Subject: Driverless tow vehicle for our cart trains

Hello,

Our drivers spend the day pulling parts carts between the store and the lines. We want a driverless, tape-following tow vehicle to do it, about 30 a year across our plants. Nothing rides on top of it.

It has to tow 1,000 kg of carts at 1 m/s. By spring scale a train needs 770 N to start and 380 N to keep rolling. Expect one 8-hour shift per charge, moving a third of the time. It must pick up and drop trains with nobody present. The carts have DIN 74054 drawbar eyes (bore 40 mm, outside 100, 30 thick), 200 mm above the floor give or take 20, and put up to 15 kg on the coupling.

The halls are dry, with level, sealed concrete. Magnetic guide tape and 13.56 MHz floor tags are already laid. Our chargers give 24 V and 50 A. We have no hoists, so batteries must come out without one. People must be able to push a dead vehicle away and free its train by hand.

Keep it under 950 mm wide, 2,250 mm high and 400 kg. Without carts it must turn round within a 2.9 m circle. It needs a warning sign that shows above loads 1.7 m high and survives a 150 N shove from any side. If power fails at 1 m/s with a full train, it must stop within 1.5 m. ISO 3691-4 applies. We'd like it in orange.

We can pay about €28,000 each. The builder is a normal industrial vehicle firm: machining, sheet metal, welding, painting and electrical assembly in house, with outside suppliers for castings, mouldings, gears, heat treatment, printed parts and circuit boards.

Please send a proposal.

Regards,
Internal logistics

# The design

**What the train asks of one vehicle**

The carts need 770 N to start and 380 N to roll. I add 50 N for the vehicle's own drag, so the tyre must give 820 N and 430 N. My planning mass is 300 kg, but the pieces add up to nearer 340 kg. I use whichever figure is worse for each check.

A tug pulls only as hard as its driven wheel grips, so the layout starts with weight on that wheel.

**Three wheels, one of them driven**

Two driven wheels side by side would steer by speed difference, but they need two motors, reducers, drives and brakes. One steered drive wheel under the nose needs one traction set and a small steering motor, which serves the price. Two fixed wheels at the rear complete it. Three wheels always touch the floor, so none needs suspension.

The turning circle sets the steering range. The wheelbase is 780 mm, and the nose corner lies 1,280 mm ahead of the rear axle and 250 mm off centre. At ±60° the circle is 2.92 m, which fails. At ±90° the vehicle turns about the middle of its rear axle, in 2 × √(1,280² + 250²) = 2.61 m.

**Batteries as ballast**

Two 12 V, 140 Ah lead batteries weigh 82 kg. They stand end to end across the vehicle, 345 + 20 + 345 = 710 mm in a tub 748 mm wide inside. Set lengthwise from the same front edge, their centre would move back 86 mm and take 9 kg off the drive wheel. A second pair would bring the vehicle to about 420 kg, over the limit. Lithium would cost more and remove weight I need.

At 340 kg the drive wheel carries about 194 kg. The starting pull, 200 mm above the floor, and the tow bar take off 24 kg. The friction needed is 820 / (170 × 9.81) = 0.49. At 300 kg it would be about 0.57. This is the tightest point of the design.

**A drive that turns with its wheel**

The wheel is 200 mm in diameter. A 750 W servo motor gives 2.39 N m at 3,000 rpm through 25:1, so 2.39 × 25 × 0.9 = 54 N m at 120 rpm, or 1.26 m/s. Rolling needs 43 N m and starting 82 N m, against 54 rated and 108 peak.

The motor and its 10:1 planetary reducer lie above the tyre, 155 mm over the axle. A single 2.5:1 gear pair over that distance would need a wheel gear of 111 mm pitch radius, which would hit the floor. So 20, 27 and 50 teeth of module 2.5 run down beside the tyre. At 108 N m the tooth force is 108 / 0.0625 = 1,730 N, about 100 MPa at the pinion's root. The gears are case-hardened 16MnCr5. The housing is milled from aluminium plate, since a casting pattern has few vehicles to pay for it.

The spring-applied brake holds 3.2 N m, or 3.2 × 25 / 0.1 = 800 N at the tyre. A latching lever opens it so that a dead vehicle can be pushed.

**Steering**

The gearbox hangs under a 110-tooth ring gear bolted to a crossed roller bearing. Turning on the spot, the tyre scrubs with roughly 1,900 N × 0.8 × 0.0175 m = 27 N m. A 200 W motor through 250:1 gives over 100 N m at 60°/s. A 12 mm plate carries bearing, motor and angle encoder, so the gear centres are bored in one piece. Two steel posts stop the turntable at 97°.

The motor cables rise through the bearing's bore and arch over 530 mm to the frame. That arch takes the 90° twist each way. The tape sensor turns with the wheel, 135 mm ahead of its axis.

**Coupling without a person**

A sprung hook can catch an eye but doesn't easily let go of a tight one. I use a vertical pin between two jaws 35 mm apart. Flared lips take an eye up to 26 mm too high or low, and two wedges centre it.

A spring pushes the pin down, so a misplaced eye meets at most the spring's 49 N plus the pin's own 8 N. The actuator only lifts. With the train still pulling 770 N and friction of 0.15 at eye and bushes, lifting takes 2 × 770 × 0.15 + 9 = 240 N, against 300 N. A hand can lift the pin by its collar. Bending in the 24.5 mm shank is 770 × 55 / 4 / 1,444 = 7 MPa, so wear and fit set its size. Sensors report eye in, pin down and pin up.

**Frame, covers and sign**

The frame is a folded 4 mm tub with welded cross walls, laser-cut from S235. The hood and top cover are 1.5 mm DC01, folded and painted orange. Moulded covers would be lighter, but 30 a year can't carry moulds of that size. Flat facets and straight folds follow from this choice.

The hood lifts 71.5° on three hinges with a gas spring. The sign stands on a 60 × 60 × 2 tube, its floor 1,900 mm up. A 150 N shove at its middle, 1,970 mm up, gives about 20 MPa in the tube, or under 30 diagonally. The 6 mm S355 flange at its foot is worse off: 1,950 N per screw × 15 mm / 228 mm³ = 128 MPa, against 355. The shove tips the vehicle with 296 N m, against about 360 N m of righting moment at 300 kg.

**Seeing and stopping**

A safety scanner looks out of a slot in the nose. It doesn't see the rear or flanks, so reversing and turns over 30° are held to 0.3 m/s. Even that slowly it can crush someone against a cart or a wall. Before release it must get safety scanners at the rear corners that stop it for anyone behind or beside it, yet let it back up to a cart; the model that follows has none. A safety controller reads scanner, stop buttons, speed and steering angle, and only it can power the brake open. Clear screwed covers shut in the 24 V studs.

Motors, reducers, bearings, wheels, actuator, batteries, switchgear and sensors are catalogue parts.

**Assembly and service**

The frame is welded and coated first, then gets its rear wheels. The drive unit is built on a bench and lowered in from above, on four M10 screws. Hitch, nose, electrical plate, batteries, top and hood follow. The batteries sit in a tray that slides through a door in the right side onto a trolley, which is still to be designed.

**Check against the brief**

- Pull and speed: motor met, 54 N m rated and 108 peak against 43 and 82. Grip to be tested; dust or damp will cost pull. If the tyre slips, it needs ballast above it, for which 60 kg remain.
- Shift: to be tested. Driving takes about 1.5 kWh and controls 0.6, from 2.7 kWh at 80% discharge.
- Width: met, 864 mm over the lashing eyes, against 950.
- Height: met, 2,040 mm of 2,250.
- Mass: met by estimate, 300 to 340 kg of 400; weigh the first one.
- Turning circle: met, 2.61 m of 2.9.
- Stop on power loss: to be tested. 670 J / 800 N = 0.84 m, plus the brake's delay.
- Coupling: eye height met, ±26 mm for ±20; 15 kg met, 147 N × 89 mm / 6,667 mm³ = 2 MPa in the lower jaw; unattended coupling to be tested.
- Sign: height met, with its lamps 1,886 mm up, over loads of 1,700; shove met by calculation.
- Tape, tags, 24 V charging: provided for; to be tested on site. The charging branch's 50 A fuse must first go up a size, to carry 50 A for hours.
- Battery change without a hoist, pushing and freeing by hand: provided for, but the trolley and a handle that turns a dead vehicle's steered wheel straight must be added; the hand forces are to be tested, and a taut train must be slackened before a hand can lift the pin.
- ISO 3691-4: not met until the rear and flanks are watched; the rest is to be assessed.
- Colour: met on hood and top cover; side panels, bumper, skirt and frame are black. The buyer must say whether that is enough.
- Price: not costed; quotes and shop hours must be added up against €28,000 before release. One driven wheel, folded covers, lead batteries and catalogue drives serve it.

Other weak spots: the gear case clears the floor by only 27 mm, so I need the height of any sill on the routes, and the electrics suit dry halls only.

design.py (build123d, millimetres) builds the pieces and their assembly, and ends with product, the parts list, where each made piece names the folder of its shop programs. Its other words: bodies: what moves as one, the first standing still; joins: how the copies of a body hold; joints: a tree, each at 0 in the pose drawn; holds_by: the pair that keeps a setting, or hand, or load; stops: copies that meet at the end of a range; loops: pins that close a linkage; couples: gears, screws, belts and cables; rolls: how it runs on the floor; springs: their two ends; cables: drawn only; order: each copy with the way it comes from, and how far; show: about six seconds of the product at work; along: threaded on before the wire is fixed; carries: the load of its use; yearly: how many are made in a year; spec: the ratings, loads, sizes and flows of such a product; drives: what moves each axis; tools: tool points with their payload; tolerances: datums, sizes and fits that matter, by piece. Part 1 of 5:

FILE: design.py
"""Towing AGV: one steered drive wheel, two fixed rear wheels, a powered hitch pin, a lifting hood and a sign on a mast.

The bumper's face is y = 0, the nose points to -y, and the vehicle's left is +x. Frame and body panels share that origin.
"""

import functools
import math

from build123d import *


X, Y, Z = Vector(1, 0, 0), Vector(0, 1, 0), Vector(0, 0, 1)
SIDES = (1, -1)
UP, DOWN = (Align.CENTER, Align.CENTER, Align.MIN), (Align.CENTER, Align.CENTER, Align.MAX)
PITCH = {3: 0.5, 4: 0.7, 5: 0.8, 6: 1, 8: 1.25, 10: 1.5, 12: 1.75, 20: 2.5}  # ISO metric coarse
CLEAR = {3: 3.4, 4: 4.5, 5: 5.5, 6: 6.6, 8: 9, 10: 11, 12: 13.5}  # ISO 273 medium
SINK = {5: (10, 5.5), 6: (11, 6.5), 8: (14, 8.6), 10: (18, 10.5)}  # counterbores for ISO 4762: diameter, depth
KEYWAY = {10: (3, 1.8, 1.4), 14: (5, 3, 2.3), 19: (6, 3.5, 2.8), 20: (6, 3.5, 2.8), 25: (8, 4, 3.3), 28: (8, 4, 3.3)}  # DIN 6885 by shaft: width, depth in shaft, in hub
WELD_HOLE = {5: 7, 6: 8, 8: 10.5, 10: 12.5, 12: 14.8}  # takes the collar of a DIN 929 weld nut
CLINCH = {4: (5.4, 7.9), 5: (6.4, 8.7)}  # self-clinching nuts: hole, body
KEY_HEIGHT = {3: 3, 5: 5, 6: 6, 8: 7}
BEND_RADIUS = {1.5: 1.5, 2: 2.5, 3: 4, 4: 5, 6: 8}  # inside, by thickness
SEAM_GAP = 0.4  # between flanges that are welded up after folding
EDGE_BREAK = 0.3  # brushed onto the cut edges of large sheets; small ones are tumbled
LEAD = 0.5  # chamfer on shaft ends and seats
SLIP = 0.02  # off a shaft that slides into a hub or pilot
PRESS = 0.02  # off a bore that holds an outer ring or a dowel
DOWEL_PLAY = 0.03  # on a hole that slides onto a dowel
TIGHT = 0.01  # on a shaft under a bearing's inner ring, k5
FINE = 1  # pitch of the M10 plugs and the M12 and M18 sensors


def seat(at, out, along=None):
    """A place on a face: its z points out of the work."""
    return Plane(at, x_dir=along, z_dir=out).location


def grid(place, xs, ys):
    return [place * Pos(x, y) for x in xs for y in ys]


def ring_of(place, diameter, count, start=0):
    return [place * Rot(Z=start + 360 * k / count) * Pos(diameter / 2, 0) for k in range(count)]


def behind(seats, depth):
    """The same places on the far side of work that thick."""
    return [s * Pos(Z=-depth) * Rot(X=180) for s in seats]


def outward(place):
    return Plane(place).z_dir


def pm(size):
    return (size, -size)


def polar(radius, degrees):
    return radius * math.cos(math.radians(degrees)), radius * math.sin(math.radians(degrees))


# ---------------------------------------------------------------- outer form
WIDTH = 800
HALF = 378  # hood, covers and tub
LENGTH = 1400
NOSE_Y, NOSE_HALF, NOSE_Z = 30, 248, 470
HOOD_Z, SHOULDER_Z, TOP_Z = 375, 805, 880
TOP_HALF = HALF - (TOP_Z - SHOULDER_Z)
CORNER_Y = NOSE_Y + HALF - NOSE_HALF
SLOPE = 29
SKIN = 1.5
SEAM_Y, PANEL_GAP = 811, 3
KINK_Z, KINK_FOOT_Y = 590, 705  # the hood's rear edge slants forward below the kink
COVER_Z = 675
RETURN = 30  # flange under the nose
PANEL_LIP = 15  # stiffens the side panels
RISE = math.tan(math.radians(SLOPE))
ON_SLOPE = Pos(0, NOSE_Y, NOSE_Z) * Rot(X=SLOPE)  # y runs up the slope
ON_TOP = Pos(0, 0, TOP_Z)
ON_REAR = seat((0, LENGTH, 0), Y, -X)  # y is the height

# ---------------------------------------------------------------- bumper and skirt
FLOOR_Z = 40
BUMPER_T, BUMPER_TOP, BUMPER_FLAT, BUMPER_LIP, WRAP_END = 4, 160, 250, 24, 340
SKIRT_T, SKIRT_Z, SKIRT_TOP = 3, 188, 362
SKIRT_LEDGE, SKIRT_LIP = 60, 19
SCAN_NOTCH = (160, 17)
STATUS_WINDOW, STATUS_Z = (80, 25), 131
NOSE_SCREW_X, BUMPER_SCREW_Z, SKIRT_SCREW_Z = 150, 100, 292
WRAP_SCREW_Y = (215, 305)
EYE_Y, EYE_Z = 260, 176  # lashing eyes
BOSS_D, BOSS_END = 20, WIDTH / 2 - BUMPER_T
BOSS_L, BOSS_SPIGOT = BOSS_END - HALF, 14
MAGNET, MAGNET_STUD, MAGNET_X, MAGNET_Y = (22, 6), (5, 20), 180, 47  # the hood's catches, set in height by two nuts each


def wrap_seats(z, t):
    front = [seat((x, BUMPER_T - t, z), -Y) for x in pm(NOSE_SCREW_X)]
    return front + [seat((s * (BOSS_END + t), y, z), s * X) for s in SIDES for y in WRAP_SCREW_Y]


BUMPER_SEATS, SKIRT_SEATS = wrap_seats(BUMPER_SCREW_Z, BUMPER_T), wrap_seats(SKIRT_SCREW_Z, SKIRT_T)
EYE_SEATS = [seat((s * BOSS_END, EYE_Y, EYE_Z), s * X, Z) for s in SIDES]
BOSS_SEATS = [seat((s * HALF, y, z), s * X) for s in SIDES for y, z in [*((y, z) for y in WRAP_SCREW_Y for z in (BUMPER_SCREW_Z, SKIRT_SCREW_Z)), (EYE_Y, EYE_Z)]]
MAGNET_SEATS = grid(Pos(0, MAGNET_Y, HOOD_Z - MAGNET[1]), pm(MAGNET_X), [0])
LEDGE_SEATS = grid(Pos(0, MAGNET_Y, SKIRT_TOP), pm(MAGNET_X), [0])
HOOD_SWITCH_SEAT = Pos(-90, MAGNET_Y, SKIRT_TOP)  # the interlock looks up at the flange under the nose

# ---------------------------------------------------------------- frame
TUB_T, TUB_FRONT, TUB_TOP = 4, 156, 372
INSIDE, FLOOR_TOP = HALF - TUB_T, FLOOR_Z + TUB_T
WALL_Y, REAR_WALL_T, WALL_CORNER = 160, 6, 8
HOOP_T, HOOP_FLANGE, BULKHEAD_Y = 3, 42, 855
HOOP_HALF, HOOP_TOP = HALF - SKIN, TOP_Z - SKIN
HOOP_FLANGE_Z, HOOP_CORNER = (385, 800), 298
BULKHEAD_WINDOWS = [(560, 220, 200), (570, 310, 595)]  # width, height, centre height
REAR_WINDOW = (560, 128, 711)
DRIVE_Y, WHEELBASE, TRACK, WHEEL_D = 500, 780, 650, 200  # the rear axle lies far back, to put the weight on the drive wheel
REAR_Y, AXLE_Z = DRIVE_Y + WHEELBASE, WHEEL_D / 2
SWING_HOLE = 430
WHEEL_SLOT, WHEEL_SLOT_X = (120, 212), 299
ANGLE, ANGLE_T, ANGLE_BACK = 50, 5, 230  # cross angles, from the steering axis
BRACKET_T, BRACKET_X, BRACKET_L = 6, 222, 210
NOSE_BRACKET_X, NOSE_BRACKET_TAB, NOSE_BRACKET_NOTCH = 30, (52, 76), 106
NOSE_BRACKET_SPAN = SKIRT_SCREW_Z - BUMPER_SCREW_Z
NOSE_BRACKETS = [Pos(s * NOSE_SCREW_X, BUMPER_T, (BUMPER_SCREW_Z + SKIRT_SCREW_Z) / 2) * Rot(Y=90 - 90 * s) for s in SIDES]
CROSS_ANGLES = [Pos(0, DRIVE_Y, TUB_TOP) * Rot(Z=a) * Pos(0, ANGLE_BACK) * Rot(X=180) for a in (0, 180)]
LUG_T = 8
STRAP, STRAP_Z, STRAP_TRAIL, STRAP_BEND = (24, 3), 70, 80, 25  # the earthing straps drag on the floor
STRAP_SEATS = grid(ON_REAR, pm(300), [STRAP_Z])

# ---------------------------------------------------------------- hood fittings
HINGE_X, HINGE_L, HINGE_LEAF, HINGE_T, HINGE_PIN = (215, 0, -215), 60, 30, 6, 6
HINGE_HOLES = (18, 18)  # from the middle: along, across
HINGE_AXIS = Vector(0, SEAM_Y, TOP_Z + HINGE_T)
HINGES = [Pos(x, SEAM_Y, TOP_Z) for x in HINGE_X]
LEAF_SEATS = {way: [s for h in HINGES for s in grid(h * Pos(Z=HINGE_T / 2), pm(HINGE_HOLES[0]), [way * HINGE_HOLES[1]])] for way in SIDES}
HANDLE = ON_SLOPE * Pos(0, 92)
HANDLE_FLANGE, HANDLE_CUP, HANDLE_WALL, HANDLE_GRIP = (126, 126, 7), (100, 96, 30), 3, (72, 54, 5)
HANDLE_HOLES, INSERT = grid(Location(), pm(56), pm(45)), (3, 4, 4)  # heat-set inserts: thread, outside, length
HANDLE_SEATS = behind([HANDLE * h for h in HANDLE_HOLES], SKIN)
LAMP_WINDOW, LAMP_PLATE, LAMP_ROOM = (124, 26), (140, 66), (126, 34)
LAMP_HOLES = grid(Location(), pm(37), pm(25))
LENS_T, LAMP_FRAME_T, BOARD_T = 3, 6, 1.6
LAMP_DEPTH = SKIN + LENS_T + LAMP_FRAME_T + BOARD_T
LAMP_Z, LAMP_TILT, REAR_LAMP_Y = 432, 8, 1315
FRONT_LAMPS = [seat((s * (NOSE_HALF + HALF) / 2, (NOSE_Y + CORNER_Y) / 2, LAMP_Z), (s, -1, 0), (1, s, 0)) * Rot(Z=s * LAMP_TILT) for s in SIDES]
REAR_LAMPS = [seat((s * (TOP_HALF + HALF) / 2, REAR_LAMP_Y, (SHOULDER_Z + TOP_Z) / 2), (s, 0, 1), Y) for s in SIDES]
LAMPS = FRONT_LAMPS + REAR_LAMPS
LAMP_SEATS = [lamp * h for lamp in LAMPS for h in LAMP_HOLES]
SONAR_Y, SONAR_Z, SONAR_THREAD = 530, 857, 30
SONAR = seat((0, SONAR_Y, SONAR_Z), -Y, X)
SONAR_T, SONAR_WEB_X, SONAR_EAR, SONAR_FOOT, SONAR_FOOT_W = 3, -50, 27, (590, 670), 38
SONAR_SEATS = grid(ON_SLOPE * Pos(Z=SONAR_T), [-26], (608, 652))
SONAR_GLAND = ON_SLOPE * Pos(0, 710)
STRUT_PAD = ON_SLOPE * Pos(0, 508)
STRUT_HOLES = grid(Location(), pm(97), pm(26))
STRUT_SEATS = [STRUT_PAD * h for h in STRUT_HOLES]

# ---------------------------------------------------------------- gas spring
RIB_T, RIB_HALF, RIB_W, RIB_H, RIB_HOLE_X, RIB_HOLE_Z = 2, HALF - 2 * SKIN, 82, 38, 275, 22  # takes the spring's thrust to the hood's folds
RIB = STRUT_PAD * Pos(Z=-SKIN)
RIB_HOLES = [seat((x, s * RIB_W / 2, -RIB_HOLE_Z), s * Y) for s in SIDES for x in pm(RIB_HOLE_X)]
STRUT_PLATE, STRUT_DROP, STRUT_X, STRUT_EYE = (224, 70, 6), 52, 6, 12
BEAM, BEAM_WALL, BEAM_HALF, BEAM_Z = 30, 2, 350, 805  # keeps the spring's arm from twisting the bulkhead
STRUT_L, STRUT_TUBE, STRUT_ROD = 385, (18, 192), 8
STRUT_LOW, STRUT_HIGH = (STRUT_PAD * Pos(Z=-STRUT_DROP)).position, Vector(0, 720, 792)
STRUT_STROKE = round(STRUT_L - (STRUT_LOW - STRUT_HIGH).length, 2)
HOOD_SWING, STRUT_SWING = 71.5, 85.3  # degrees over that stroke
STRUT_WAY = (STRUT_LOW - STRUT_HIGH).normalized()
STRUT_ARM_Z, STRUT_SCREW = (795, 868), (8, 2 * STRUT_X, 6, 11, (13, 5.5))  # screw: shoulder, its length, thread, its length, head
STRUT_PINS = [seat(p + X * STRUT_X, -X) for p in (STRUT_HIGH, STRUT_LOW)]

# ---------------------------------------------------------------- top cover, deck and panels
COVER_SCREW_Y = 828
COVER_SEATS = [seat((s * HALF, COVER_SCREW_Y, z), s * X) for s in SIDES for z in (785, 690)]
TOP_SCREW_X, TOP_SCREW_Y = 265, 1383  # the top cover's strips before and behind the deck are screwed to bulkhead and rear hoop
FRONT_TOP_SEATS, BACK_TOP_SEATS = (grid(ON_TOP, (*pm(TOP_SCREW_X), *pm(x)), [y]) for x, y in ((50, COVER_SCREW_Y), (105, TOP_SCREW_Y)))
TOP_COVER_SEATS = COVER_SEATS + FRONT_TOP_SEATS + BACK_TOP_SEATS
FRONT_PANEL_SEATS, BACK_PANEL_SEATS = ([seat((s * HALF, y, z), s * X) for s in SIDES for z in (436, 640)] for y in (COVER_SCREW_Y, 1378))
PANEL_SEATS = FRONT_PANEL_SEATS + BACK_PANEL_SEATS
DECK_T, DECK_HALF, DECK_Y = 2, 272, (850, 1376)
HATCH_HALF, HATCH_Y, HATCH_TONGUE = 240, (880, 1345), (85, 1300)
ON_DECK = Pos(0, 0, TOP_Z + DECK_T)
DECK_SEATS = grid(ON_DECK, pm(257), (875, 1110, 1340))
CLINCH_SEATS = behind(DECK_SEATS, DECK_T + SKIN)
BUTTON_HOLE, BUTTON_THREAD = 22.3, 22  # IEC 60947-5-1
STOP_BUTTON, START_BUTTON = ON_DECK * Pos(-195, 1080), ON_DECK * Pos(-146, 1080)
ANTENNA = ON_DECK * Pos(-135, 1315)
SCREEN, SCREEN_BEZEL, SCREEN_BACK, SCREEN_GLASS = ON_DECK * Pos(0, 1130), (220, 160, 20), (190, 136, 25), (156, 90, 1)
SCREEN_HOLES = grid(Location(), pm(103), pm(60))
SCREEN_SEATS = behind([SCREEN * h for h in SCREEN_HOLES], DECK_T)
REAR_PANEL, REAR_PANEL_SIZE = ON_REAR * Pos(0, REAR_WINDOW[2], SKIN), (612, 178)
REAR_PANEL_HOLES = grid(Location(), (*pm(294), *pm(98)), pm(77))
REAR_PANEL_SEATS = [REAR_PANEL * h for h in REAR_PANEL_HOLES]
KEY_AT, PENDANT_AT, REAR_STOP_AT, CHARGE_AT = (Pos(x, 0) for x in (-200, -130, 90, 210))
CHARGE_THREAD = 40
STOP_BUTTONS = [STOP_BUTTON, REAR_PANEL * REAR_STOP_AT]

# ---------------------------------------------------------------- rail, mast and sign
RAIL, RAIL_WALL, RAIL_HALF, RAIL_Z, RAIL_END_Z = 20, 2, 370, 930, 672
RAIL_FOOT, RAIL_FOOT_AT, RAIL_FOOT_HOLES = (52, 130, 3), (358, 737), grid(Location(), [-8], pm(45))
RAIL_Y = LENGTH + RAIL_FOOT[2] + RAIL / 2
RAIL_FEET = [ON_REAR * Pos(0, RAIL_FOOT_AT[1]) * Rot(Z=a) * Pos(RAIL_FOOT_AT[0], 0) for a in (180, 0)]
RAIL_SEATS = [f * h * Pos(Z=RAIL_FOOT[2]) for f in RAIL_FEET for h in RAIL_FOOT_HOLES]
MAST, MAST_WALL, MAST_Y = 60, 2, 1362
MAST_FLANGE, MAST_BORE, MAST_HOLES = (124, 76, 6), 30, grid(Location(), pm(45), pm(22))
MAST_SEAT, MAST_POST = (156, 85, 6), Pos(0, LENGTH - REAR_WALL_T - MAST / 2, FLOOR_TOP)
MAST_POST_L, MAST_POST_HOLE = HOOP_TOP - MAST_SEAT[2] - FLOOR_TOP, seat((0, -MAST / 2, 746), -Y)
MAST_FOOT = ON_TOP * Pos(0, MAST_Y)
MAST_SEATS = [MAST_FOOT * h * Pos(Z=MAST_FLANGE[2]) for h in MAST_HOLES]
SIGN_Z, SIGN_H, SIGN_R, SIGN_FLAT = 1900, 140, 165, 50  # SIGN_R: from the mast's axis to the back of a face
SIGN_T, SIGN_FLANGE, SIGN_WING, SIGN_FACE_L = 2, (400, 24), 32, 468
SIGN_HALF = SIGN_R * math.sqrt(3) - SIGN_FLAT
SIGN = Pos(0, MAST_Y, SIGN_Z)
MAST_L = SIGN_Z - TOP_Z - 2 * MAST_FLANGE[2]
THIRDS = (0, 120, 240)
SIGN_WALLS = [Rot(Z=a) * seat((0, SIGN_R, SIGN_H / 2), Y, -X) for a in THIRDS]
RIVET_HOLE = 4.2  # for 4 mm blind rivets, with room for the coat
LID_HOLES, FLOOR_HOLES = (grid(Location(), pm(120), [y]) for y in pm(SIGN_H / 2 - 15))
RIVET_HOLES = FLOOR_HOLES + grid(Location(), pm(SIGN_HALF - 20), pm(35))
RIVET_SEATS, LID_SEATS = ([w * h * Pos(Z=SKIN) for w in SIGN_WALLS for h in holes] for holes in (RIVET_HOLES, LID_HOLES))
SIGN_SEATS = behind([SIGN * h for h in MAST_HOLES], MAST_FLANGE[2])
SIGN_LAMP_D, SIGN_LAMPS, BUZZER = 88, behind(grid(Location(), pm(108), [20]), 0), behind([Pos(0, -160)], 0)[0]

# ---------------------------------------------------------------- drive gearbox
# In the frame AXLE, z runs along the axle from the middle of the tyre, x points up and y forward.
AXLE = seat((0, DRIVE_Y, AXLE_Z), X, Z)
MODULE, BACKLASH, FACE = 2.5, 0.1, 22
PINION_TEETH, IDLER_TEETH, GEAR_TEETH = 20, 27, 50
IDLER_AT = MODULE * (GEAR_TEETH + IDLER_TEETH) / 2
PINION_AT = IDLER_AT + MODULE * (IDLER_TEETH + PINION_TEETH) / 2
TYRE_W, RIM_D, HUB_Z = 70, 170, (-25, 36)
CASE_Z, CASE_HALF, CASE_TOP, CASE_CORNER = (42, 96), 73, 220, 20
CAVITY_Z, CAVITY_R = 70, (67, 44)
GASKET_T, GASKET_FITTED, COVER_T, END_PLAY = 0.5, 0.4, 22, 0.3
GEAR_Z, COVER_FACE = CAVITY_Z + 2, CASE_Z[1] + GASKET_FITTED
MAIN_BEARING, END_BEARING, IDLER_BEARING, SEAL = (30, 62, 16), (25, 52, 15), (17, 40, 12), (35, 47, 7)  # 6206, 6205, 6203, DIN 3760
MAIN_BEARING_Z, END_BEARING_Z, IDLER_BEARING_Z, SEAL_Z = 52, 97, GEAR_Z + 5, 43
END_POCKET, END_RELIEF = END_BEARING_Z + END_BEARING[2] + END_PLAY - COVER_FACE, (45, 2)
WHEEL_SEAT, GEAR_SEAT, COLLAR_D, GEAR_BOSS = 25, 28, 36, 33
WHEEL_KEY, GEAR_KEY = (40, 4), (22, 84)  # length, middle
WHEEL_SEAT_Z, WHEEL_THREAD_L = HUB_Z[0] + 1, 31
SLEEVE_L, SLEEVE_LEAD = MAIN_BEARING_Z - HUB_Z[1], (1.5, 4)  # the seal runs on a sleeve; its lead-in to DIN 3760: height, length
IDLER_PIN_Z, IDLER_COLLAR, IDLER_SHOULDER = (56, 107), 22, 35
IDLER_SEAT, IDLER_END_SEAT = CAVITY_Z - IDLER_PIN_Z[0] + 1, IDLER_PIN_Z[1] - COVER_FACE + END_PLAY
PIN_GROOVE, BORE_GROOVE = (16.2, 1.1, 1), (42.5, 1.85, 1.75)  # DIN 471 and DIN 472: diameter, width, clip's thickness
REDUCER_Z, REDUCER_RECESS, PINION_HUB, PINION_HUB_L, PINION_SCREW_Z = 54, 81, 36, 14, 9
CASE_HOLES = [(x, y) for x, half in ((-54, 54), (100, 63), (162, 60), (210, 25)) for y in pm(half)]
CASE_DOWELS = [(130, y) for y in pm(61)]
CASE_TAP, DOWEL_L, DOWEL_DEPTH = 16, 20, 11
DOWEL_ZONE, DOWEL_SLOT_L = 0.03, 9  # position of the cover's dowel holes; the ring gear takes its second dowel in a slot
TOP_HOLES, TOP_DOWELS, TOP_TAP = [(x, y) for x in (55, 83) for y in pm(56)], [(56, y) for y in pm(25)], 20  # from the steering axis
TAPE_HOLES, TAPE_TAP = [(x, 55) for x in (-20, 20)], 10
COVER_BACK = COVER_FACE + COVER_T
DRAIN_AT, LEVEL_AT, FILLER_AT, PORT, PORT_TAP = (-58, 0), (45, -35), (190, 0), 10, 11  # the case holds 0.1 l of semi-fluid gear grease, NLGI 00
PORTS = [DRAIN_AT, LEVEL_AT, FILLER_AT]
TAPE_T, TAPE_Z, TAPE_AHEAD, TAPE_SENSOR = 4, 55, 135, (165, 35, 25)
TAPE_SEATS = grid(Pos(0, DRIVE_Y - TAPE_AHEAD, TAPE_Z + TAPE_T), pm(60), [0])

# Servo motors with 80 and 60 mm flanges, and the planetary reducers that take them
DRIVE_MOTOR = dict(frame=80, length=165, pilot=70, circle=90, screw=6, shaft=19, out=35, flange=10, sockets=(0.55, 0.9, 0.73))
STEER_MOTOR = dict(frame=60, length=100, pilot=50, circle=70, screw=5, shaft=14, out=30, flange=8, sockets=(0.6, 0.87))
DRIVE_REDUCER = dict(motor=DRIVE_MOTOR, length=110, pilot=60, circle=70, screw=6, shaft=20, out=40, key=25, ratio=10)
STEER_REDUCER = dict(motor=STEER_MOTOR, length=115, pilot=40, circle=52, screw=5, shaft=14, out=35, key=25, ratio=50)
PILOT_H, SHOULDER_H = 3, 4
DRIVE_FACE = AXLE * Pos(PINION_AT, 0, REDUCER_Z)
DRIVE_OUTPUT = DRIVE_FACE * Rot(Z=180 / PINION_TEETH)
DRIVE_FLANGE = DRIVE_FACE * Pos(Z=-DRIVE_REDUCER["length"]) * Rot(Z=-90)
BRAKE_LEVER, BRAKE_LEVER_L = behind([DRIVE_FLANGE], DRIVE_MOTOR["length"])[0], 75  # hanging down, the brake works; turned forward, it stays open

# ---------------------------------------------------------------- steering
RING_TEETH, STEER_TEETH = 110, 22
STEER_RANGE, LIMIT_ANGLE, STOP_ANGLE = 90, 92, 97  # the controller's range; the lug's edge reaches a switch; it meets a post
STEER_CENTRES, STEER_BEARING_ANGLE = MODULE * (RING_TEETH + STEER_TEETH) / 2, 54
SLEW, SLEW_TRACK, SLEW_CIRCLES, SLEW_HOLES = (115, 240, 28), 178, (139, 217), 12
RING_Z, RING_FLOOR, RING_BASE_D, RING_BORE, RING_RELIEF = AXLE_Z + CASE_TOP, 20, 260, 90, (192, 1.5)
RING_H = RING_FLOOR + SLEW[2] - 1
SPIGOT_FLANGE, SPIGOT_H, SPIGOT_BORE = (160, TUB_TOP - RING_Z - RING_FLOOR - SLEW[2]), 8, 95
PLATE_T, PLATE_HALF, PLATE_END, PLATE_WAIST = 12, 185, 135, 110
PLATE_HOLES = [(x, y) for x in pm(110) for y in pm(202)]
TURNTABLE, ON_PLATE = Pos(0, DRIVE_Y, RING_Z), Pos(0, DRIVE_Y, TUB_TOP + PLATE_T)
STEER_AT, ENCODER_AT = polar(STEER_CENTRES, STEER_BEARING_ANGLE), polar(STEER_CENTRES, 180 - STEER_BEARING_ANGLE)
STEER_FACE, ENCODER_FACE = ON_PLATE * Pos(*STEER_AT) * Rot(X=180), ON_PLATE * Pos(*ENCODER_AT) * Rot(X=180)
STEER_OUTPUT, ENCODER_OUTPUT = STEER_FACE * Rot(Z=180 - STEER_BEARING_ANGLE), ENCODER_FACE * Rot(Z=STEER_BEARING_ANGLE)
STEER_FLANGE = STEER_FACE * Pos(Z=-STEER_REDUCER["length"])
STEER_HUB, STEER_HUB_L, PINION_WASHER = 26, 12, (5.5, 18, 2)  # DIN 440
ENCODER_D, ENCODER_L, ENCODER_PILOT, ENCODER_CIRCLE, ENCODER_SHAFT = 58, 55, (36, 10), 48, (10, 30)  # 58 mm clamping flange
PLATE_PILOTS = [((0, 0), SLEW[0]), (STEER_AT, STEER_REDUCER["pilot"]), (ENCODER_AT, ENCODER_PILOT[0])]
ENCODER_HUB, ENCODER_GEAR_Z, ENCODER_HUB_L, ENCODER_FACE_W = 26, 13, 10, 10
ENCODER_KEY = (14, 21)  # length, middle
STOP_R, STOP_D, STOP_LUG, STOP_LUG_HOLES = 167, 26, (24, 48, 180), (60, 115)  # lug: width, inner and outer radius
STOP_L, STOP_TAP = TUB_TOP - RING_Z + LUG_T, 20
STOP_AT, LIMIT_AT = ([polar(STOP_R, -90 + s * (angle + math.degrees(math.asin((STOP_LUG[0] + d) / 2 / STOP_R)))) for s in SIDES] for angle, d in ((STOP_ANGLE, STOP_D), (LIMIT_ANGLE, 0)))
LIMIT_THREAD, LIMIT_L, LIMIT_GAP = 12, 75, 2
PAN_HALF, PAN_END, PAN_CORNER, PAN_DEPTH, PAN_TAB, PAN_TAB_Y = 146, 170, 30, 37.5, (22, 40), 100  # the gear guard, in two like halves
PANS = [ON_PLATE * Pos(Z=-PLATE_T) * Rot(Z=a) for a in (0, 180)]
PAN_HOLES = grid(Location(), pm(PAN_HALF + 12), [PAN_TAB_Y])
PAN_SEATS = behind([pan * h for pan in PANS for h in PAN_HOLES], SKIN)
GREASE_AT, GREASE_WAY = [(0, -SLEW_CIRCLES[0] / 2), (0, MODULE * RING_TEETH / 2)], 4  # nipples over the slewing bearing's greasing hole and over the teeth
# Two posts clip the turntable's cables: one on the steering axis, one on the rear cross angle. The 530 mm arch between takes the twist, 170 degrees a metre.
POST_T, POST_H, POST_FOOT, POST_Y = 3, 165, 95, (-27, 9)  # about the bundle's axis
BUNDLE, CLIP_Z, CLIP_W, CLIP_RISE, CLIP_SCREW, CLIP_T = 22, 152, 15, 14, 19.5, 1.6
POST_HOLES, ARCH_FOOT = [(x, sum(POST_Y) / 2) for x in (-60, -85)], (-230, 205)
POSTS = [TURNTABLE * Pos(Z=-POST_T), Pos(0, DRIVE_Y, TUB_TOP) * Pos(*ARCH_FOOT)]
CLIP_SEAT = seat((CLIP_T - CLIP_RISE, -CLIP_SCREW, CLIP_Z), X)
GROMMET, SMALL_GROMMET, GLAND, GLAND_HOLE = (40, 32), (16, 10), 12, 12.3  # grommets: hole, bore

# ---------------------------------------------------------------- rear wheels and hitch
REAR_TYRE_W, REAR_RIM_D, REAR_HUB, REAR_BEARING = 50, 178, 60, (25, 52, 15)
FORK_PLATE, FORK_Z, FORK_HOLES = (84, 180, 12), 212, grid(Location(), pm(20), pm(72))
CHEEK_T, CHEEK_TOP, CHEEK_R = 8, 84, 28
AXLE_HEAD, AXLE_THREAD, AXLE_THREAD_L, AXLE_RELIEF = (36, 30, 5), 20, 35, (16.4, 4)  # head: diameter, across flats, height
SHIM = (25, 35, 1)  # DIN 988, picked to fill the fork as welded
AXLE_GRIP = REAR_HUB + 2 * SHIM[2] + 2 * CHEEK_T
SHELF_Z = FORK_Z + FORK_PLATE[2] + BRACKET_T
FORKS = [Pos(s * TRACK / 2, REAR_Y) * Rot(Z=90 - 90 * s) for s in SIDES]
REAR_AXLES = [f * seat((0, 0, AXLE_Z), X, Z) for f in FORKS]
FORK_SEATS = [f * h * Pos(Z=SHELF_Z) for f in FORKS for h in FORK_HOLES]
TOW_EYE = (40, 100, 30)  # the cart's drawbar eye, DIN 74054: bore, outside, thickness
HITCH_Z, HITCH_REACH, HITCH_MOUTH, HITCH_LIFT = 200, TOW_EYE[1] / 2 + 5, TOW_EYE[2] + 5, 60
HITCH_PLATE, HITCH_HOLES = (176, 110, 12), grid(Location(), pm(68), pm(35))
HITCH, HITCH_Y = ON_REAR * Pos(0, HITCH_Z), LENGTH + HITCH_PLATE[2] + HITCH_REACH
HITCH_SEATS = [HITCH * h * Pos(Z=HITCH_PLATE[2]) for h in HITCH_HOLES]
JAW_T, JAW_W, JAW_NOSE, BUSH = 20, 100, 34, (25, 32)
JAW_BORE, JAW_SPAN = BUSH[1] - 2 * PRESS, 2 * JAW_T + HITCH_MOUTH
JAW_Z, JAW_TOP = (HITCH_Z - JAW_SPAN / 2, HITCH_Z + HITCH_MOUTH / 2), HITCH_Z + JAW_SPAN / 2
MOUTH_HALVES = [Pos(0, HITCH_Y, HITCH_Z) * Rot(Y=a) for a in (180, 0)]
LIP_T, LIP_L, LIP_FLARE = 8, 45, 30  # the lips take an eye 25 too high or too low
LIPS = [m * Pos(0, JAW_NOSE, (HITCH_MOUTH + LIP_T / polar(1, LIP_FLARE)[0]) / 2) * Rot(X=LIP_FLARE) * seat((0, 0, 0), Y, Z) for m in MOUTH_HALVES]
WEDGE, WEDGE_T, WEDGE_LAND = 30, 12, 3  # two wedges make a V of 90 degrees that centres the eye under the pin
WEDGES = [m * Pos(JAW_W / 2, -HITCH_REACH, -WEDGE_T / 2) for m in MOUTH_HALVES]
# A spring presses the pin down. The actuator only lifts it, by a cross pin in two slots; so does a hand, by the collar.
PIN_D, PIN_L, PIN_TIP, PIN_Z = BUSH[0] - 0.5, 80, (12, 10), JAW_TOP + 1  # its play takes up what the welds pull; tip: diameter, length
PIN_HEAD, PIN_COLLAR, PIN_BORE, PIN_FLOOR, PIN_SLOT = (32, 118), (48, 12, 20), 20.5, 6, 6.5
SPRING_WIRE, SPRING_D, SPRING_COILS, SPRING_FREE, SPRING_FITTED = 1.4, 19, 14, 125, 90  # 18 N, and 49 N on a blocked pin
ACTUATOR_L, ACTUATOR_ROD, ACTUATOR_OFFSET = 165, 20, 38
PIN_CROSS, HITCH_PIN = PIN_FLOOR + SPRING_FITTED + ACTUATOR_ROD / 2, Pos(0, HITCH_Y, PIN_Z)
ACTUATOR = seat((0, HITCH_Y, PIN_Z + PIN_CROSS + ACTUATOR_L + HITCH_LIFT), -Z, X)
ACTUATOR_PIN = seat(ACTUATOR.position + X * ACTUATOR_ROD / 2, -X)
ACTUATOR_SCREW, CROSS_PIN = (6, ACTUATOR_ROD, 5, 9.5, (10, 4.5)), (3.6, 6, PIN_HEAD[0])
ACTUATOR_GLAND, REAR_GROMMET = behind([ON_REAR * Pos(52, 596)], HOOP_T)[0], ON_REAR * Pos(-58, 335)
SENSOR_L, SENSOR_LUG, SENSOR_LUG_X = 35, (32, 92), 34
SENSOR_Z = [PIN_Z + sum(PIN_COLLAR[1:]) / 2 + lift for lift in (0, HITCH_LIFT)]
# pin down, pin up: their faces, and the seats of their lock nuts
HITCH_SENSORS, SENSOR_SEATS = ([seat((x, HITCH_Y, z), X) for z in SENSOR_Z] for x in (PIN_COLLAR[0] / 2 + LIMIT_GAP, SENSOR_LUG_X + LUG_T))
# The eye's sensor looks up from the lower jaw, midway between where the ring lies when pushed and when pulled.
# Of its assured 8.1 mm (IEC 60947-5-2), an eye that rests on the jaw takes 1.3 at most, and one that rides against the upper jaw 6.3.
EYE_SENSOR_THREAD, EYE_SENSOR_L, EYE_SENSOR_R, EYE_SENSOR_SUNK = 18, 40, 32, 0.5
EYE_SENSOR_SEAT = seat((0, HITCH_Y - EYE_SENSOR_R, JAW_Z[0]), -Z)
EYE_SENSOR, SENSOR_GROMMET = EYE_SENSOR_SEAT * Pos(Z=EYE_SENSOR_SUNK - JAW_T), ON_REAR * Pos(-50, 122)
GUARD_HALF, GUARD_DEPTH, GUARD_FLANGE, GUARD_Z, GUARD_NOTCH = 85, 98, 28, (265, 615), (100, 70)
GUARD_SEATS = grid(ON_REAR * Pos(Z=SKIN), pm(GUARD_HALF + 16), (400, 570))

# ---------------------------------------------------------------- batteries, sensors and electrical plate
# The batteries stand across the vehicle, close behind the drive wheel, in a tray that slides out through a door in the right side.
BATTERY, BATTERY_Y, BATTERY_GAP, BATTERY_POST = (172, 345, 280), 956, 20, (-66, 130)
BATTERY_GRIP, BATTERY_GRIP_Y = (100, 44, 22), 90
RUNNER, RUNNER_T, RUNNER_L = 30, 3, 740  # greased
TRAY_T, TRAY_X, TRAY_H, TRAY_FRONT_H, TRAY_TAB, TRAY_TONGUE, TRAY_PLAY = 3, 11, 50, 140, 52, 23, 2
TRAY_HALF, TRAY_END = BATTERY[0] / 2 - 2 + TRAY_PLAY + TRAY_T, BATTERY[1] + BATTERY_GAP / 2 + TRAY_PLAY + TRAY_T
TRAY = Pos(TRAY_X, BATTERY_Y, FLOOR_TOP + RUNNER_T) * Rot(Z=90)  # y points to the door
TRAY_SCREW_AT, HOOK_HOLE = (71, TRAY_END + 13), (12, 30)  # hook hole: diameter, height
TRAY_HOLES = grid(Pos(Z=TRAY_T), pm(TRAY_SCREW_AT[0]), TRAY_SCREW_AT[1:])
TRAY_SEATS = [TRAY * h for h in TRAY_HOLES]
RUNNER_X, RUNNER_HALF = RUNNER_L / 2 - INSIDE, TRAY_HALF + 1 + RUNNER_T
RUNNERS = [Pos(RUNNER_X, BATTERY_Y, FLOOR_TOP) * Rot(Z=a) * Pos(0, -RUNNER_HALF) for a in (180, 0)]
RUNNER_HOLES = grid(Location(), pm(TRAY_SCREW_AT[1] - TRAY_X + RUNNER_X), [RUNNER_HALF - TRAY_SCREW_AT[0]])
DOORWAY_TOP, DOORWAY_SILL = 353, 33  # the sill is cut back so far into the floor
DOOR, DOOR_SIZE, DOOR_VENT = seat((-HALF, BATTERY_Y, 207), -X, -Y), (260, 326, 2), (140, 8)
DOOR_HOLES = grid(Pos(Z=DOOR_SIZE[2]), pm(116), pm(105))
DOOR_SEATS = [DOOR * h for h in DOOR_HOLES]
BATTERIES = [TRAY * Pos(0, -s * (BATTERY[1] + BATTERY_GAP) / 2, TRAY_T) for s in SIDES]
CLAMP, ROD_HOLES, ROD_L = (80, 240, 6), grid(Location(), pm(25), [0]), 300
ON_CLAMP = TRAY * Pos(Z=TRAY_T + BATTERY[2] + CLAMP[2])
ROD_SEATS, ROD_FEET = ([place * h for h in ROD_HOLES] for place in (ON_CLAMP, TRAY * Pos(Z=TRAY_T)))
PLUG, PLUG_NOSE, PLUG_POLE, PLUG_HANDLE = (47, 64, 21), 23, 12, (100, 48, 5)  # one half of the connector
PLUG_AT, PLUG_HOLES = seat((0, TRAY_END, 135), Y, -X), grid(Location(), pm(10), [-22])  # on the tray's front; y points up
POLE, POLE_TAP, SHOE = (18, 6), 12, (26, 18)  # a battery's pole and the insulated shoe on it: diameter, height
POLES = grid(Pos(Z=BATTERY[2] + POLE[1]), BATTERY_POST[:1], pm(BATTERY_POST[1]))  # plus, minus
SCANNER, SCANNER_BODY, SCANNER_TOP = Pos(0, 66, 58), (102, 106, 92), 210
SCANNER_HOLES = grid(Location(), pm(36), pm(30))
SHELF_T, SHELF_HALF, SHELF_FRONT, SHELF_TOP = 3, 85, 20, 135
SHELF_SEATS = grid(seat((0, WALL_Y - SHELF_T, 0), -Y, X), pm(70), (85, 120))
SCANNER_SOCKET_Z = 195
WALL_GROMMET = seat((0, WALL_Y + TUB_T, SCANNER_SOCKET_Z), Y)  # the scanner's plug reaches through it
READER, READER_BODY, READER_HOLES = Pos(0, 785, FLOOR_TOP), (80, 64, 40), grid(Location(), pm(52), [0])
PANEL_T, PANEL_SIZE, PANEL_Z = 6, (640, 380), 595  # aluminium: it is the drives' heat sink
PANEL = seat((0, BULKHEAD_Y - HOOP_T - PANEL_T, PANEL_Z), -Y, X)  # the electrical plate's face; y points up
PANEL_HOLES = grid(Location(), pm(305), pm(172))
DIN_RAIL, DIN_RAIL_AT, DIN_HOLES = (290, 35, 7.5), Pos(-165, 100), grid(Location(), pm(112), [0])  # TS 35 x 7.5
CUT_OUT, CONVERTER, TERMINALS, SAFETY = (30, 100, 70), (40, 100, 90), (56, 90, 45), (135, 100, 100)
CUT_OUT_AT, CONVERTER_AT, TERMINALS_AT, SAFETY_AT = (DIN_RAIL_AT * Pos(x, 0, DIN_RAIL[2]) for x in (-126, -87, -35, 70))
BOARD, BOARD_AT, BOARD_HOLES = (200, 100), Pos(170, 100), grid(Location(), (94, 0, -94), pm(44))
STANDOFF_D, STANDOFF_H = 4.2, 12  # self-clinching, M3
TRACTION_DRIVE, TRACTION_AT = (170, 100, 50), Pos(-175, -110)
STEERING_DRIVE, STEERING_AT = (130, 80, 35), Pos(195, -110)
SOCKET = (12, 8)
STUD_H, STUD_L, STUD_BOSS = 55, 14, 16  # all power studs stand in one plane
STUD_X = dict(contactor=14, isolator=32, fuse=30, minus=14)
BAR, BAR_HOLES = (80, 20, 3), 60  # copper, from stud to stud
ROW = Pos(0, -10)
BRANCH_AT, *CONTACTORS_AT, ISOLATOR_AT, FUSE_AT, HORN_AT = (ROW * Pos(x, 0) for x in (-258, -82, -170, 24, 146, 245))
BARS_AT = [at * Pos(-STUD_X[unit] - BAR_HOLES / 2, 0, STUD_H) for at, unit in ((FUSE_AT, "fuse"), (ISOLATOR_AT, "isolator"), (CONTACTORS_AT[0], "contactor"))]
MINUS_AT = Pos(85, -115)
BARRIER, KNOB_D, KNOB_GRIP = 3, 38, (10, 36, 22)  # the rib between a contactor's studs; the isolator's knob
COIL_SOCKET = seat((16, 22 + SOCKET[1], 18), Y)  # in a contactor's upper side
# Two clear covers shut in every stud and bar; only the isolator's knob stands out. Their notches are open toward the plate, so they go on over the leads.
SHROUD_T, SHROUD_H, SHROUD_FOOT, SHROUD_SCREW = 2, STUD_H + STUD_L + 6, 18, 11  # screw: from the end wall
ROW_COVER, ROW_COVER_AT = (396, 80), ROW * Pos(-3, 0)
MINUS_COVER, MINUS_COVER_AT = (80, 60), MINUS_AT * Rot(Z=90)
ROW_LEADS = [(FUSE_AT, STUD_X["fuse"]), (ISOLATOR_AT, -STUD_X["isolator"]), (CONTACTORS_AT[1], -STUD_X["contactor"])]  # the studs from which a lead hangs down
LEAD_NOTCH, COIL_NOTCH, MINUS_NOTCH = (11, STUD_H + 6), (9, 26), (23, STUD_H + 6)  # width, depth
SWITCHGEAR_HOLES = grid(Location(), [0], pm(28))
PANEL_GROMMETS = [Pos(-25, -115), Pos(30, -115), Pos(15, 70), Pos(15, 125)]
# Plugs on the controller board: name: (x, y, pins)
BOARD_PLUGS = {
    "supply": (-76, -40, 2), "drives": (-56, -40, 4), "encoder": (-36, -40, 4), "tape": (-16, -40, 4),
    "reader": (16, -40, 4), "limit left": (36, -40, 3), "limit right": (56, -40, 3), "horn": (76, -40, 2),
    "safety": (-76, 40, 4), "screen": (-56, 40, 4), "pendant": (-36, 40, 4), "hitch": (-16, 40, 2),
    "sign": (16, 40, 3), "sonar": (36, 40, 3), "front left": (56, 40, 2), "front right": (76, 40, 2),
    "rear left": (90, 14, 2), "rear right": (90, -14, 2), "hitch feed": (-90, 14, 2),
    "pin down": (42, 6, 3), "pin up": (53, 6, 3), "tow eye": (64, 6, 3),
}


def drive_holes(size):
    return grid(Location(), pm(size[0] / 2 + 7), pm(size[1] / 2 - 15))


def cover_holes(size):
    return grid(Location(), pm(size[0] / 2 + SHROUD_SCREW), pm(size[1] / 4))


SHROUD_SEATS = [at * h for at, size in ((ROW_COVER_AT, ROW_COVER), (MINUS_COVER_AT, MINUS_COVER)) for h in cover_holes(size)]
SWITCHGEAR_SEATS = [at * h for at in (*CONTACTORS_AT, ISOLATOR_AT, FUSE_AT, BRANCH_AT, MINUS_AT, HORN_AT) for h in SWITCHGEAR_HOLES]
SERVO_SEATS = [at * h for at, size in ((TRACTION_AT, TRACTION_DRIVE), (STEERING_AT, STEERING_DRIVE)) for h in drive_holes(size)]
FOOT_T = 3  # of the units on the electrical plate
# Sockets on the fronts of those units: name: (x, y)
TRACTION_SOCKETS = dict(plus=(-73, 32), link=(-45, 32), precharge=(20, 32), enable=(44, 32), minus=(68, 32), motor=(-55, -32), encoder=(-22, -32), speed=(6, -32), bus=(34, -32), onward=(62, -32))
STEERING_SOCKETS = dict(minus=(-42, 24), plus=(5, 24), position=(28, 24), enable=(51, 24), motor=(-45, -24), encoder=(0, -24), bus=(45, -24))
BRANCH_SOCKETS = dict(feed=(-13, 11), link=(26, 11), charger=(-26, -11), converter=(0, -11), steering=(26, -11))
CUT_OUT_SOCKETS = dict(plus=(0, -36), minus=(0, -12), out=(0, 12), key=(0, 36))
CONVERTER_SOCKETS = dict(minus=(0, -36), onward=(0, -12), plus=(0, 12), out=(0, 32))
TERMINAL_SOCKETS = dict(zip("feed screen hitch safety precharge board".split(), ((x, y) for y in (32, 0, -32) for x in (-14, 14))))
SAFETY_INPUTS, SAFETY_OUTPUTS = "key stop start rear_stop charger hood scanner angle motor_angle pendant feed speed", "board brake steering traction second first"
SAFETY_SOCKETS = dict(zip(f"{SAFETY_INPUTS} {SAFETY_OUTPUTS}".split(), ((x, y) for y in (36, 12, -12, -36) for x in (-52, -26, 0, 26, 52))))


# ================================================================ features that many pieces share
def drill(seats, d, depth):
    with Locations(*seats):
        Cylinder(d / 2, depth, align=DOWN, mode=Mode.SUBTRACT)


def pierce(seats, d, reach=10):
    """Through the sheet that lies within reach of the seat, on either side."""
    with Locations(*seats):
        Cylinder(d / 2, 2 * reach, mode=Mode.SUBTRACT)


def window(seats, size, radius, reach=10):
    with BuildSketch() as opening:
        RectangleRounded(*size[:2], radius)
    for s in seats:
        extrude(opening.sketch.moved(s), amount=reach, both=True, mode=Mode.SUBTRACT)


def tap_blind(seats, d, depth):
    drill(seats, d, depth)
    drill(seats, d - PITCH[d], depth + 3 * PITCH[d])


def bore_seat(place, d, depth):
    drill([place], d, depth)
    with Locations(place):
        Cone(d / 2, d / 2 + LEAD, LEAD, align=DOWN, mode=Mode.SUBTRACT)


def counterbore(seats, d, through):
    drill(seats, CLEAR[d], through)
    drill(seats, *SINK[d])


def spots(points, z=0):
    return [Pos(x, y, z) for x, y in points]


def slab(size, radius):
    with BuildSketch() as plan:
        RectangleRounded(*size[:2], radius)
    extrude(plan.sketch, amount=size[2])


def turn(*outlines):
    """Revolves (radius, z) points about z."""
    with BuildSketch(Plane.XZ) as section:
        Polygon(*(p for outline in outlines for p in outline), align=None)
    revolve(section.sketch, Axis.Z)


def stepped(*steps, bore=0):
    """Revolves (diameter, from, to) steps that follow each other along z."""
    turn([(bore / 2, steps[0][1])], [(d / 2, z) for d, *zs in steps for z in zs], [(bore / 2, steps[-1][2])])


def hexagon(flats, z0, z1):
    with BuildSketch(Plane.XY.offset(z0)) as plan:
        RegularPolygon(flats / 2, 6, major_radius=False)
    extrude(plan.sketch, amount=z1 - z0)


def lug_outline(eye, radius, foot):
    """From the two foot points round an eye; the first foot lies to the left, seen from the eye."""
    eye, feet = Vector(*eye), [Vector(*f) for f in foot]
    touch = [eye + ((f - eye).normalized() * radius).rotate(Axis.Z, way * math.degrees(math.acos(radius / (f - eye).length))) for f, way in zip(feet, SIDES)]
    with BuildSketch() as outline:
        Polygon(feet[0], touch[0], eye, touch[1], feet[1], align=None)
        with Locations(eye):
            Circle(radius)
    return outline.sketch


def tip_radius(teeth):
    return MODULE * (teeth / 2 + 1)


def cut_teeth(teeth, z0, z1):
    """20 degree involute teeth, the first on +x."""
    pitch, involute = MODULE * teeth / 2, lambda a: math.tan(a) - a
    base, root, tip = pitch * math.cos(math.radians(20)), pitch - 1.25 * MODULE, tip_radius(teeth)
    radii = [max(base, root) + (tip - max(base, root)) * f for f in (0, 0.1, 0.35, 0.65, 1)]
    halves = [math.degrees((math.pi * MODULE / 2 - BACKLASH) / (2 * pitch) + involute(math.radians(20)) - involute(math.acos(base / r))) for r in radii]
    edges = []
    for k in range(teeth):
        a, step = 360 * k / teeth, 360 / teeth
        for way in SIDES:
            edges.append(Edge.make_spline([Vector(*polar(r, a + way * h)) for r, h in zip(radii, halves)]))
            if root < base:
                edges.append(Edge.make_line(polar(root, a + way * halves[0]), polar(base, a + way * halves[0])))
        edges.append(Edge.make_three_point_arc(*(polar(tip, a + h) for h in (-halves[-1], 0, halves[-1]))))
        edges.append(Edge.make_three_point_arc(*(polar(root, a + h) for h in (halves[0], step / 2, step - halves[0]))))
    gaps = Face(Wire.make_circle(tip + 1), [Wire(edges)])
    add(Solid.extrude(gaps.moved(Pos(Z=z0)), Z * (z1 - z0)), mode=Mode.SUBTRACT)


def hub_keyway(bore, z0, z1):
    width, _, depth = KEYWAY[bore]
    with Locations((0, 0, z0)):
        Box(bore / 2 + depth, width, z1 - z0, align=(Align.MIN, Align.CENTER, Align.MIN), mode=Mode.SUBTRACT)


def key_seat(shaft, z):
    """The floor of a shaft's keyway, on its +x side."""
    return seat((shaft / 2 - KEYWAY[shaft][1], 0, z), X, Z)

def shaft_keyway(shaft, length, z):
    with BuildSketch(Plane(key_seat(shaft, z))) as slot:
        SlotOverall(length, KEYWAY[shaft][0])
    extrude(slot.sketch, amount=shaft / 2, mode=Mode.SUBTRACT)


def mirrored(corners):
    return [(-x, y, z) for x, y, z in corners]


def symmetric(corners):
    return [*corners, *mirrored(corners)[::-1]]


def flange(a, b, way):
    return [a, b, Vector(b) + way, Vector(a) + way]


def fold_up(t, out, *faces):
    """Sheet metal t thick behind faces, each given by its sharp corners; out is the way that the first one looks.

    Each face folds from the first earlier face with which it shares an edge. Other shared edges are seams, left open for the weld.
    """
    r, faces = BEND_RADIUS[t], [[Vector(p) for p in f] for f in faces]
    rim = lambda f: list(zip(f, f[1:] + f[:1]))
    normal = lambda f: sum((a.cross(b) for a, b in rim(f)), Vector()).normalized()
    if normal(faces[0]).dot(Vector(out)) < 0:
        faces[0].reverse()
    folds, seams = [], []
    for k, face in enumerate(faces[1:], 1):
        shared = [(j, k, a, b) for j in range(k) for a, b in rim(faces[j]) if a in face and b in face]
        if shared[0][2:] in rim(face):
            face.reverse()
        folds, seams = folds + shared[:1], seams + shared[1:]
    normals = [normal(f) for f in faces]
    flats = [Face(Wire.make_polygon(f)) for f in faces]

    def set_back(k, a, b, depth, relief):
        face, along = faces[k], (b - a).normalized()
        inward = normals[k].cross(along)
        strip = lambda p, q, d: Face(Wire.make_polygon([p - inward * 0.1, q - inward * 0.1, q + inward * d, p + inward * d]))
        cuts, ends = [], []
        for p, way, near in ((a, -along, face[face.index(a) - 1]), (b, along, face[(face.index(b) + 1) % len(face)])):
            ahead, deep = (near - p).dot(way), (near - p).dot(inward)
            slanted = ahead > 1e-6 and deep > 1e-6
            ends.append(p + way * (depth * ahead / deep + 0.1 if slanted else 0))
            if relief and not slanted:
                cuts.append(strip(p, p + way * t, depth + t / 2))
        flats[k] = flats[k].cut(strip(*ends, depth), *cuts).faces()[0]

    bends = []
    for j, k, a, b in folds + seams:
        angle, is_fold = normals[j].get_angle(normals[k]), (j, k, a, b) in folds
        convex = normals[j].cross(normals[k]).dot(b - a) > 0
        depth = (r * is_fold + t * convex) * math.tan(math.radians(angle / 2)) + SEAM_GAP / 2 * (not is_fold)
        set_back(j, a, b, depth, is_fold)
        set_back(k, b, a, depth, is_fold)
        if is_fold:
            bends.append((j, k, a, b, angle, convex, depth))
    solids = [Solid.extrude(f, n * -t) for f, n in zip(flats, normals)]
    for j, k, a, b, angle, convex, depth in bends:
        along = (b - a).normalized()
        starts = a + normals[j].cross(along) * depth, a - normals[k].cross(along) * depth
        spans = [[(Vector(v) - p).dot(along) for v in flats[i].vertices() if (Vector(v) - p).cross(along).length < 1e-4] for i, p in zip((j, k), starts)]
        crowded = lambda p: sum(p in fold[2:] for fold in folds) > 1
        low, high = max(map(min, spans)) + t / 2 * crowded(a), min(map(max, spans)) - t / 2 * crowded(b)
        p, q, n = starts[0] + along * low, starts[0] + along * high, normals[j]
        axis = Axis(p - n * (r + t), along) if convex else Axis(p + n * r, -along)
        solids.append(Solid.revolve(Face(Wire.make_polygon([p, q, q - n * t, p - n * t])), angle, axis))
    add(solids[0].fuse(*solids[1:], tol=1e-5).clean())


def break_edges(sheet, t, size):
    """Chamfers the cut edges on both faces of a sheet, but for bend reliefs and the holes under screws and fittings."""
    if not size:
        return
    sides = {}
    for face in sheet.faces():
        for edge in face.edges():
            sides.setdefault(edge, []).append(face)
    smooth = lambda e: sides[e][0].normal_at(e @ 0.5).dot(sides[e][-1].normal_at(e @ 0.5)) > 0.999
    skins = list(sheet.faces().sort_by(SortBy.AREA)[-2:])
    for face in skins:
        skins += [f for e in face.edges() if smooth(e) for f in sides[e] if f not in skins]
    cut = [e for e, faces in sides.items() if sum(f in skins for f in faces) == 1]
    chamfer([e for e in cut if (e.radius > CHARGE_THREAD if e.is_closed else e.geom_type == GeomType.LINE and e.length > 3 * t)], size)


# ================================================================ hood, covers and nose
def slope_point(x, z):
    return (x, NOSE_Y + (z - NOSE_Z) / RISE, z)


def make_hood(edge_break=EDGE_BREAK):
    back = SEAM_Y - PANEL_GAP / 2
    nose, corner = (NOSE_HALF, NOSE_Y, NOSE_Z), (HALF, CORNER_Y, NOSE_Z + (CORNER_Y - NOSE_Y) * RISE)
    shoulder, top = slope_point(HALF, SHOULDER_Z), slope_point(TOP_HALF, TOP_Z)
    nose_foot, corner_foot = (NOSE_HALF, NOSE_Y, HOOD_Z), (HALF, CORNER_Y, HOOD_Z)
    shoulder_back, top_back = (HALF, back, SHOULDER_Z), (TOP_HALF, back, TOP_Z)
    facets = [
        [nose_foot, corner_foot, corner, nose],
        [corner_foot, (HALF, KINK_FOOT_Y, HOOD_Z), (HALF, back, KINK_Z), shoulder_back, shoulder, corner],
        [shoulder, shoulder_back, top_back, top],
    ]
    with BuildPart() as hood:  # every facet folds from the slope; the seams are TIG welded and ground flush
        fold_up(SKIN, Z, symmetric([nose, corner, shoulder, top]), symmetric([nose_foot, nose]), symmetric([top, top_back]), *facets, *map(mirrored, facets),
                symmetric([nose_foot, (NOSE_HALF - RETURN, NOSE_Y + RETURN, HOOD_Z)]))
        window([HANDLE], (HANDLE_CUP[0] + 1, HANDLE_CUP[1] + 1), 8)
        pierce(HANDLE_SEATS, CLEAR[3])
        window(FRONT_LAMPS, LAMP_WINDOW, 6, reach=3)
        pierce(LAMP_SEATS[:8], CLEAR[4], reach=3)
        pierce(STRUT_SEATS + SONAR_SEATS + LEAF_SEATS[-1], CLEAR[5])
        pierce([SONAR_GLAND], GLAND_HOLE)
        break_edges(hood, SKIN, edge_break)
    return hood.part


def make_top_cover(edge_break=EDGE_BREAK):
    front = SEAM_Y + PANEL_GAP / 2
    length = Y * (LENGTH - front)
    top, shoulder, hem = (TOP_HALF, front, TOP_Z), (HALF, front, SHOULDER_Z), (HALF, front, COVER_Z)
    strips = [(top, shoulder), (shoulder, hem)]
    with BuildPart() as cover:
        fold_up(SKIN, Z, flange(*symmetric([top]), length), *(flange(*s, length) for s in strips), *(flange(*mirrored(s), length) for s in strips))
        with BuildSketch(Plane(ON_TOP)) as hatch:
            half = [(HATCH_HALF, HATCH_Y[0], 0), (HATCH_HALF, HATCH_Y[1], 0), (HATCH_TONGUE[0], HATCH_Y[1], 0), (*HATCH_TONGUE, 0)]
            Polygon(*symmetric(half), align=None)
            fillet(hatch.vertices(), 10)
        extrude(amount=-SKIN, mode=Mode.SUBTRACT)
        window(REAR_LAMPS, LAMP_WINDOW, 6)
        pierce(LAMP_SEATS[8:], CLEAR[4])
        pierce(TOP_COVER_SEATS + LEAF_SEATS[1], CLEAR[5])
        pierce(DECK_SEATS, CLINCH[5][0])
        pierce(MAST_SEATS, CLEAR[8])
        pierce([MAST_FOOT], MAST_BORE)
        break_edges(cover, SKIN, edge_break)
    return cover.part


def make_deck(edge_break=EDGE_BREAK):
    with BuildPart() as deck:
        with BuildSketch(Plane(ON_TOP)) as plan:
            with Locations((0, sum(DECK_Y) / 2)):
                Rectangle(2 * DECK_HALF, DECK_Y[1] - DECK_Y[0])
            with Locations((0, MAST_Y)):
                Rectangle(MAST_FLANGE[0] + 4, MAST_FLANGE[1] + 4, mode=Mode.SUBTRACT)
            fillet(plan.vertices(), 5)
        extrude(amount=DECK_T)
        pierce(DECK_SEATS, CLEAR[5])
        pierce([STOP_BUTTON, START_BUTTON, ANTENNA], BUTTON_HOLE)
        window([SCREEN], (SCREEN_BACK[0] + 2, SCREEN_BACK[1] + 2), 3)
        pierce(SCREEN_SEATS, CLEAR[4])
        break_edges(deck, DECK_T, edge_break)
    return deck.part


def side_panel(hand, edge_break):
    front, top, x = SEAM_Y + PANEL_GAP / 2, COVER_Z - PANEL_GAP / 2, hand * HALF
    lip_y = (BULKHEAD_Y + 10, LENGTH - HOOP_FLANGE - 10)
    lips = [[(x, y, HOOD_Z) for y in lip_y], [(x, y, top) for y in lip_y[::-1]]]
    face = [(x, KINK_FOOT_Y + PANEL_GAP, HOOD_Z), *lips[0], (x, LENGTH, HOOD_Z), (x, LENGTH, top), *lips[1], (x, front, top), (x, front, KINK_Z)]
    with BuildPart() as panel:
        fold_up(SKIN, X * hand, face, *(flange(*lip, X * -hand * PANEL_LIP) for lip in lips))
        pierce(PANEL_SEATS, CLEAR[5])
        break_edges(panel, SKIN, edge_break)
    return panel.part


def make_left_panel(edge_break=EDGE_BREAK):
    return side_panel(1, edge_break)


def make_right_panel(edge_break=EDGE_BREAK):
    return side_panel(-1, edge_break)


def make_rear_panel(edge_break=EDGE_BREAK):
    with BuildPart() as panel:
        with BuildSketch():
            RectangleRounded(*REAR_PANEL_SIZE, 8)
        extrude(amount=-SKIN)
        pierce(REAR_PANEL_HOLES, CLEAR[5])
        pierce([KEY_AT, PENDANT_AT, REAR_STOP_AT], BUTTON_HOLE)
        pierce([CHARGE_AT], CHARGE_THREAD + 0.5)
        break_edges(panel, SKIN, edge_break)
    return panel.part


def wrap(t, z0, z1):
    """The five faces of a band round the nose, and its corners in plan."""
    plan = [(BUMPER_FLAT, BUMPER_T - t), (BOSS_END + t, WIDTH / 2 - BUMPER_FLAT), (BOSS_END + t, WRAP_END)]
    foot, height = [(x, y, z0) for x, y in plan], Z * (z1 - z0)
    strips = [foot[:2], foot[1:]]
    return [flange(*symmetric(foot[:1]), height), *(flange(*s, height) for s in strips), *(flange(*mirrored(s), height) for s in strips)], plan


def make_bumper(edge_break=EDGE_BREAK):
    """Its top edge is folded in, but for the stretch before the scanner and those along the sides."""
    (front, *sides), plan = wrap(BUMPER_T, FLOOR_Z, BUMPER_TOP)
    gap, a, b = (Vector(x, y, BUMPER_TOP) for x, y in ((SCAN_NOTCH[0] / 2, 0), *plan[:2]))
    mitre = a + Vector(-math.tan(math.pi / 8), 1, 0) * BUMPER_LIP
    lips = [[gap, a, mitre, gap + Y * BUMPER_LIP], [a, b, b - X * BUMPER_LIP * math.sqrt(2), mitre]]
    with BuildPart() as bumper:
        fold_up(BUMPER_T, -Y, [*front[:3], *symmetric([gap])[::-1], front[3]], *sides, *lips, *map(mirrored, lips))
        window([seat((0, 0, STATUS_Z), -Y, X)], STATUS_WINDOW, 8)
        pierce(BUMPER_SEATS, CLEAR[8])
        break_edges(bumper, BUMPER_T, edge_break)
    return bumper.part


def make_skirt(edge_break=EDGE_BREAK):
    faces, plan = wrap(SKIRT_T, SKIRT_Z, SKIRT_TOP)
    a, b, c = (Vector(x, y, SKIRT_TOP) for x, y in plan)
    at_a, at_b = Vector(-math.tan(math.pi / 8), 1, 0), Vector(-1, math.tan(math.pi / 8), 0)  # along the mitres
    lips = [[a, b, b + at_b * SKIRT_LIP, a + at_a * SKIRT_LIP], [b, c, c - X * SKIRT_LIP, b + at_b * SKIRT_LIP]]
    ledge = a + at_a * SKIRT_LIP - X * SKIRT_T
    with BuildPart() as skirt:
        fold_up(SKIRT_T, -Y, *faces, symmetric([a, a + at_a * SKIRT_LIP, ledge, ledge + Y * (SKIRT_LEDGE - SKIRT_LIP)]), *lips, *map(mirrored, lips))
        window([seat((0, 0, SKIRT_Z), -Y, X)], (SCAN_NOTCH[0], 2 * SCAN_NOTCH[1]), 6)
        pierce(SKIRT_SEATS, CLEAR[8])
        pierce(LEDGE_SEATS, CLEAR[5])
        pierce([HOOD_SWITCH_SEAT], LIMIT_THREAD + 0.5)
        break_edges(skirt, SKIRT_T, edge_break)
    return skirt.part
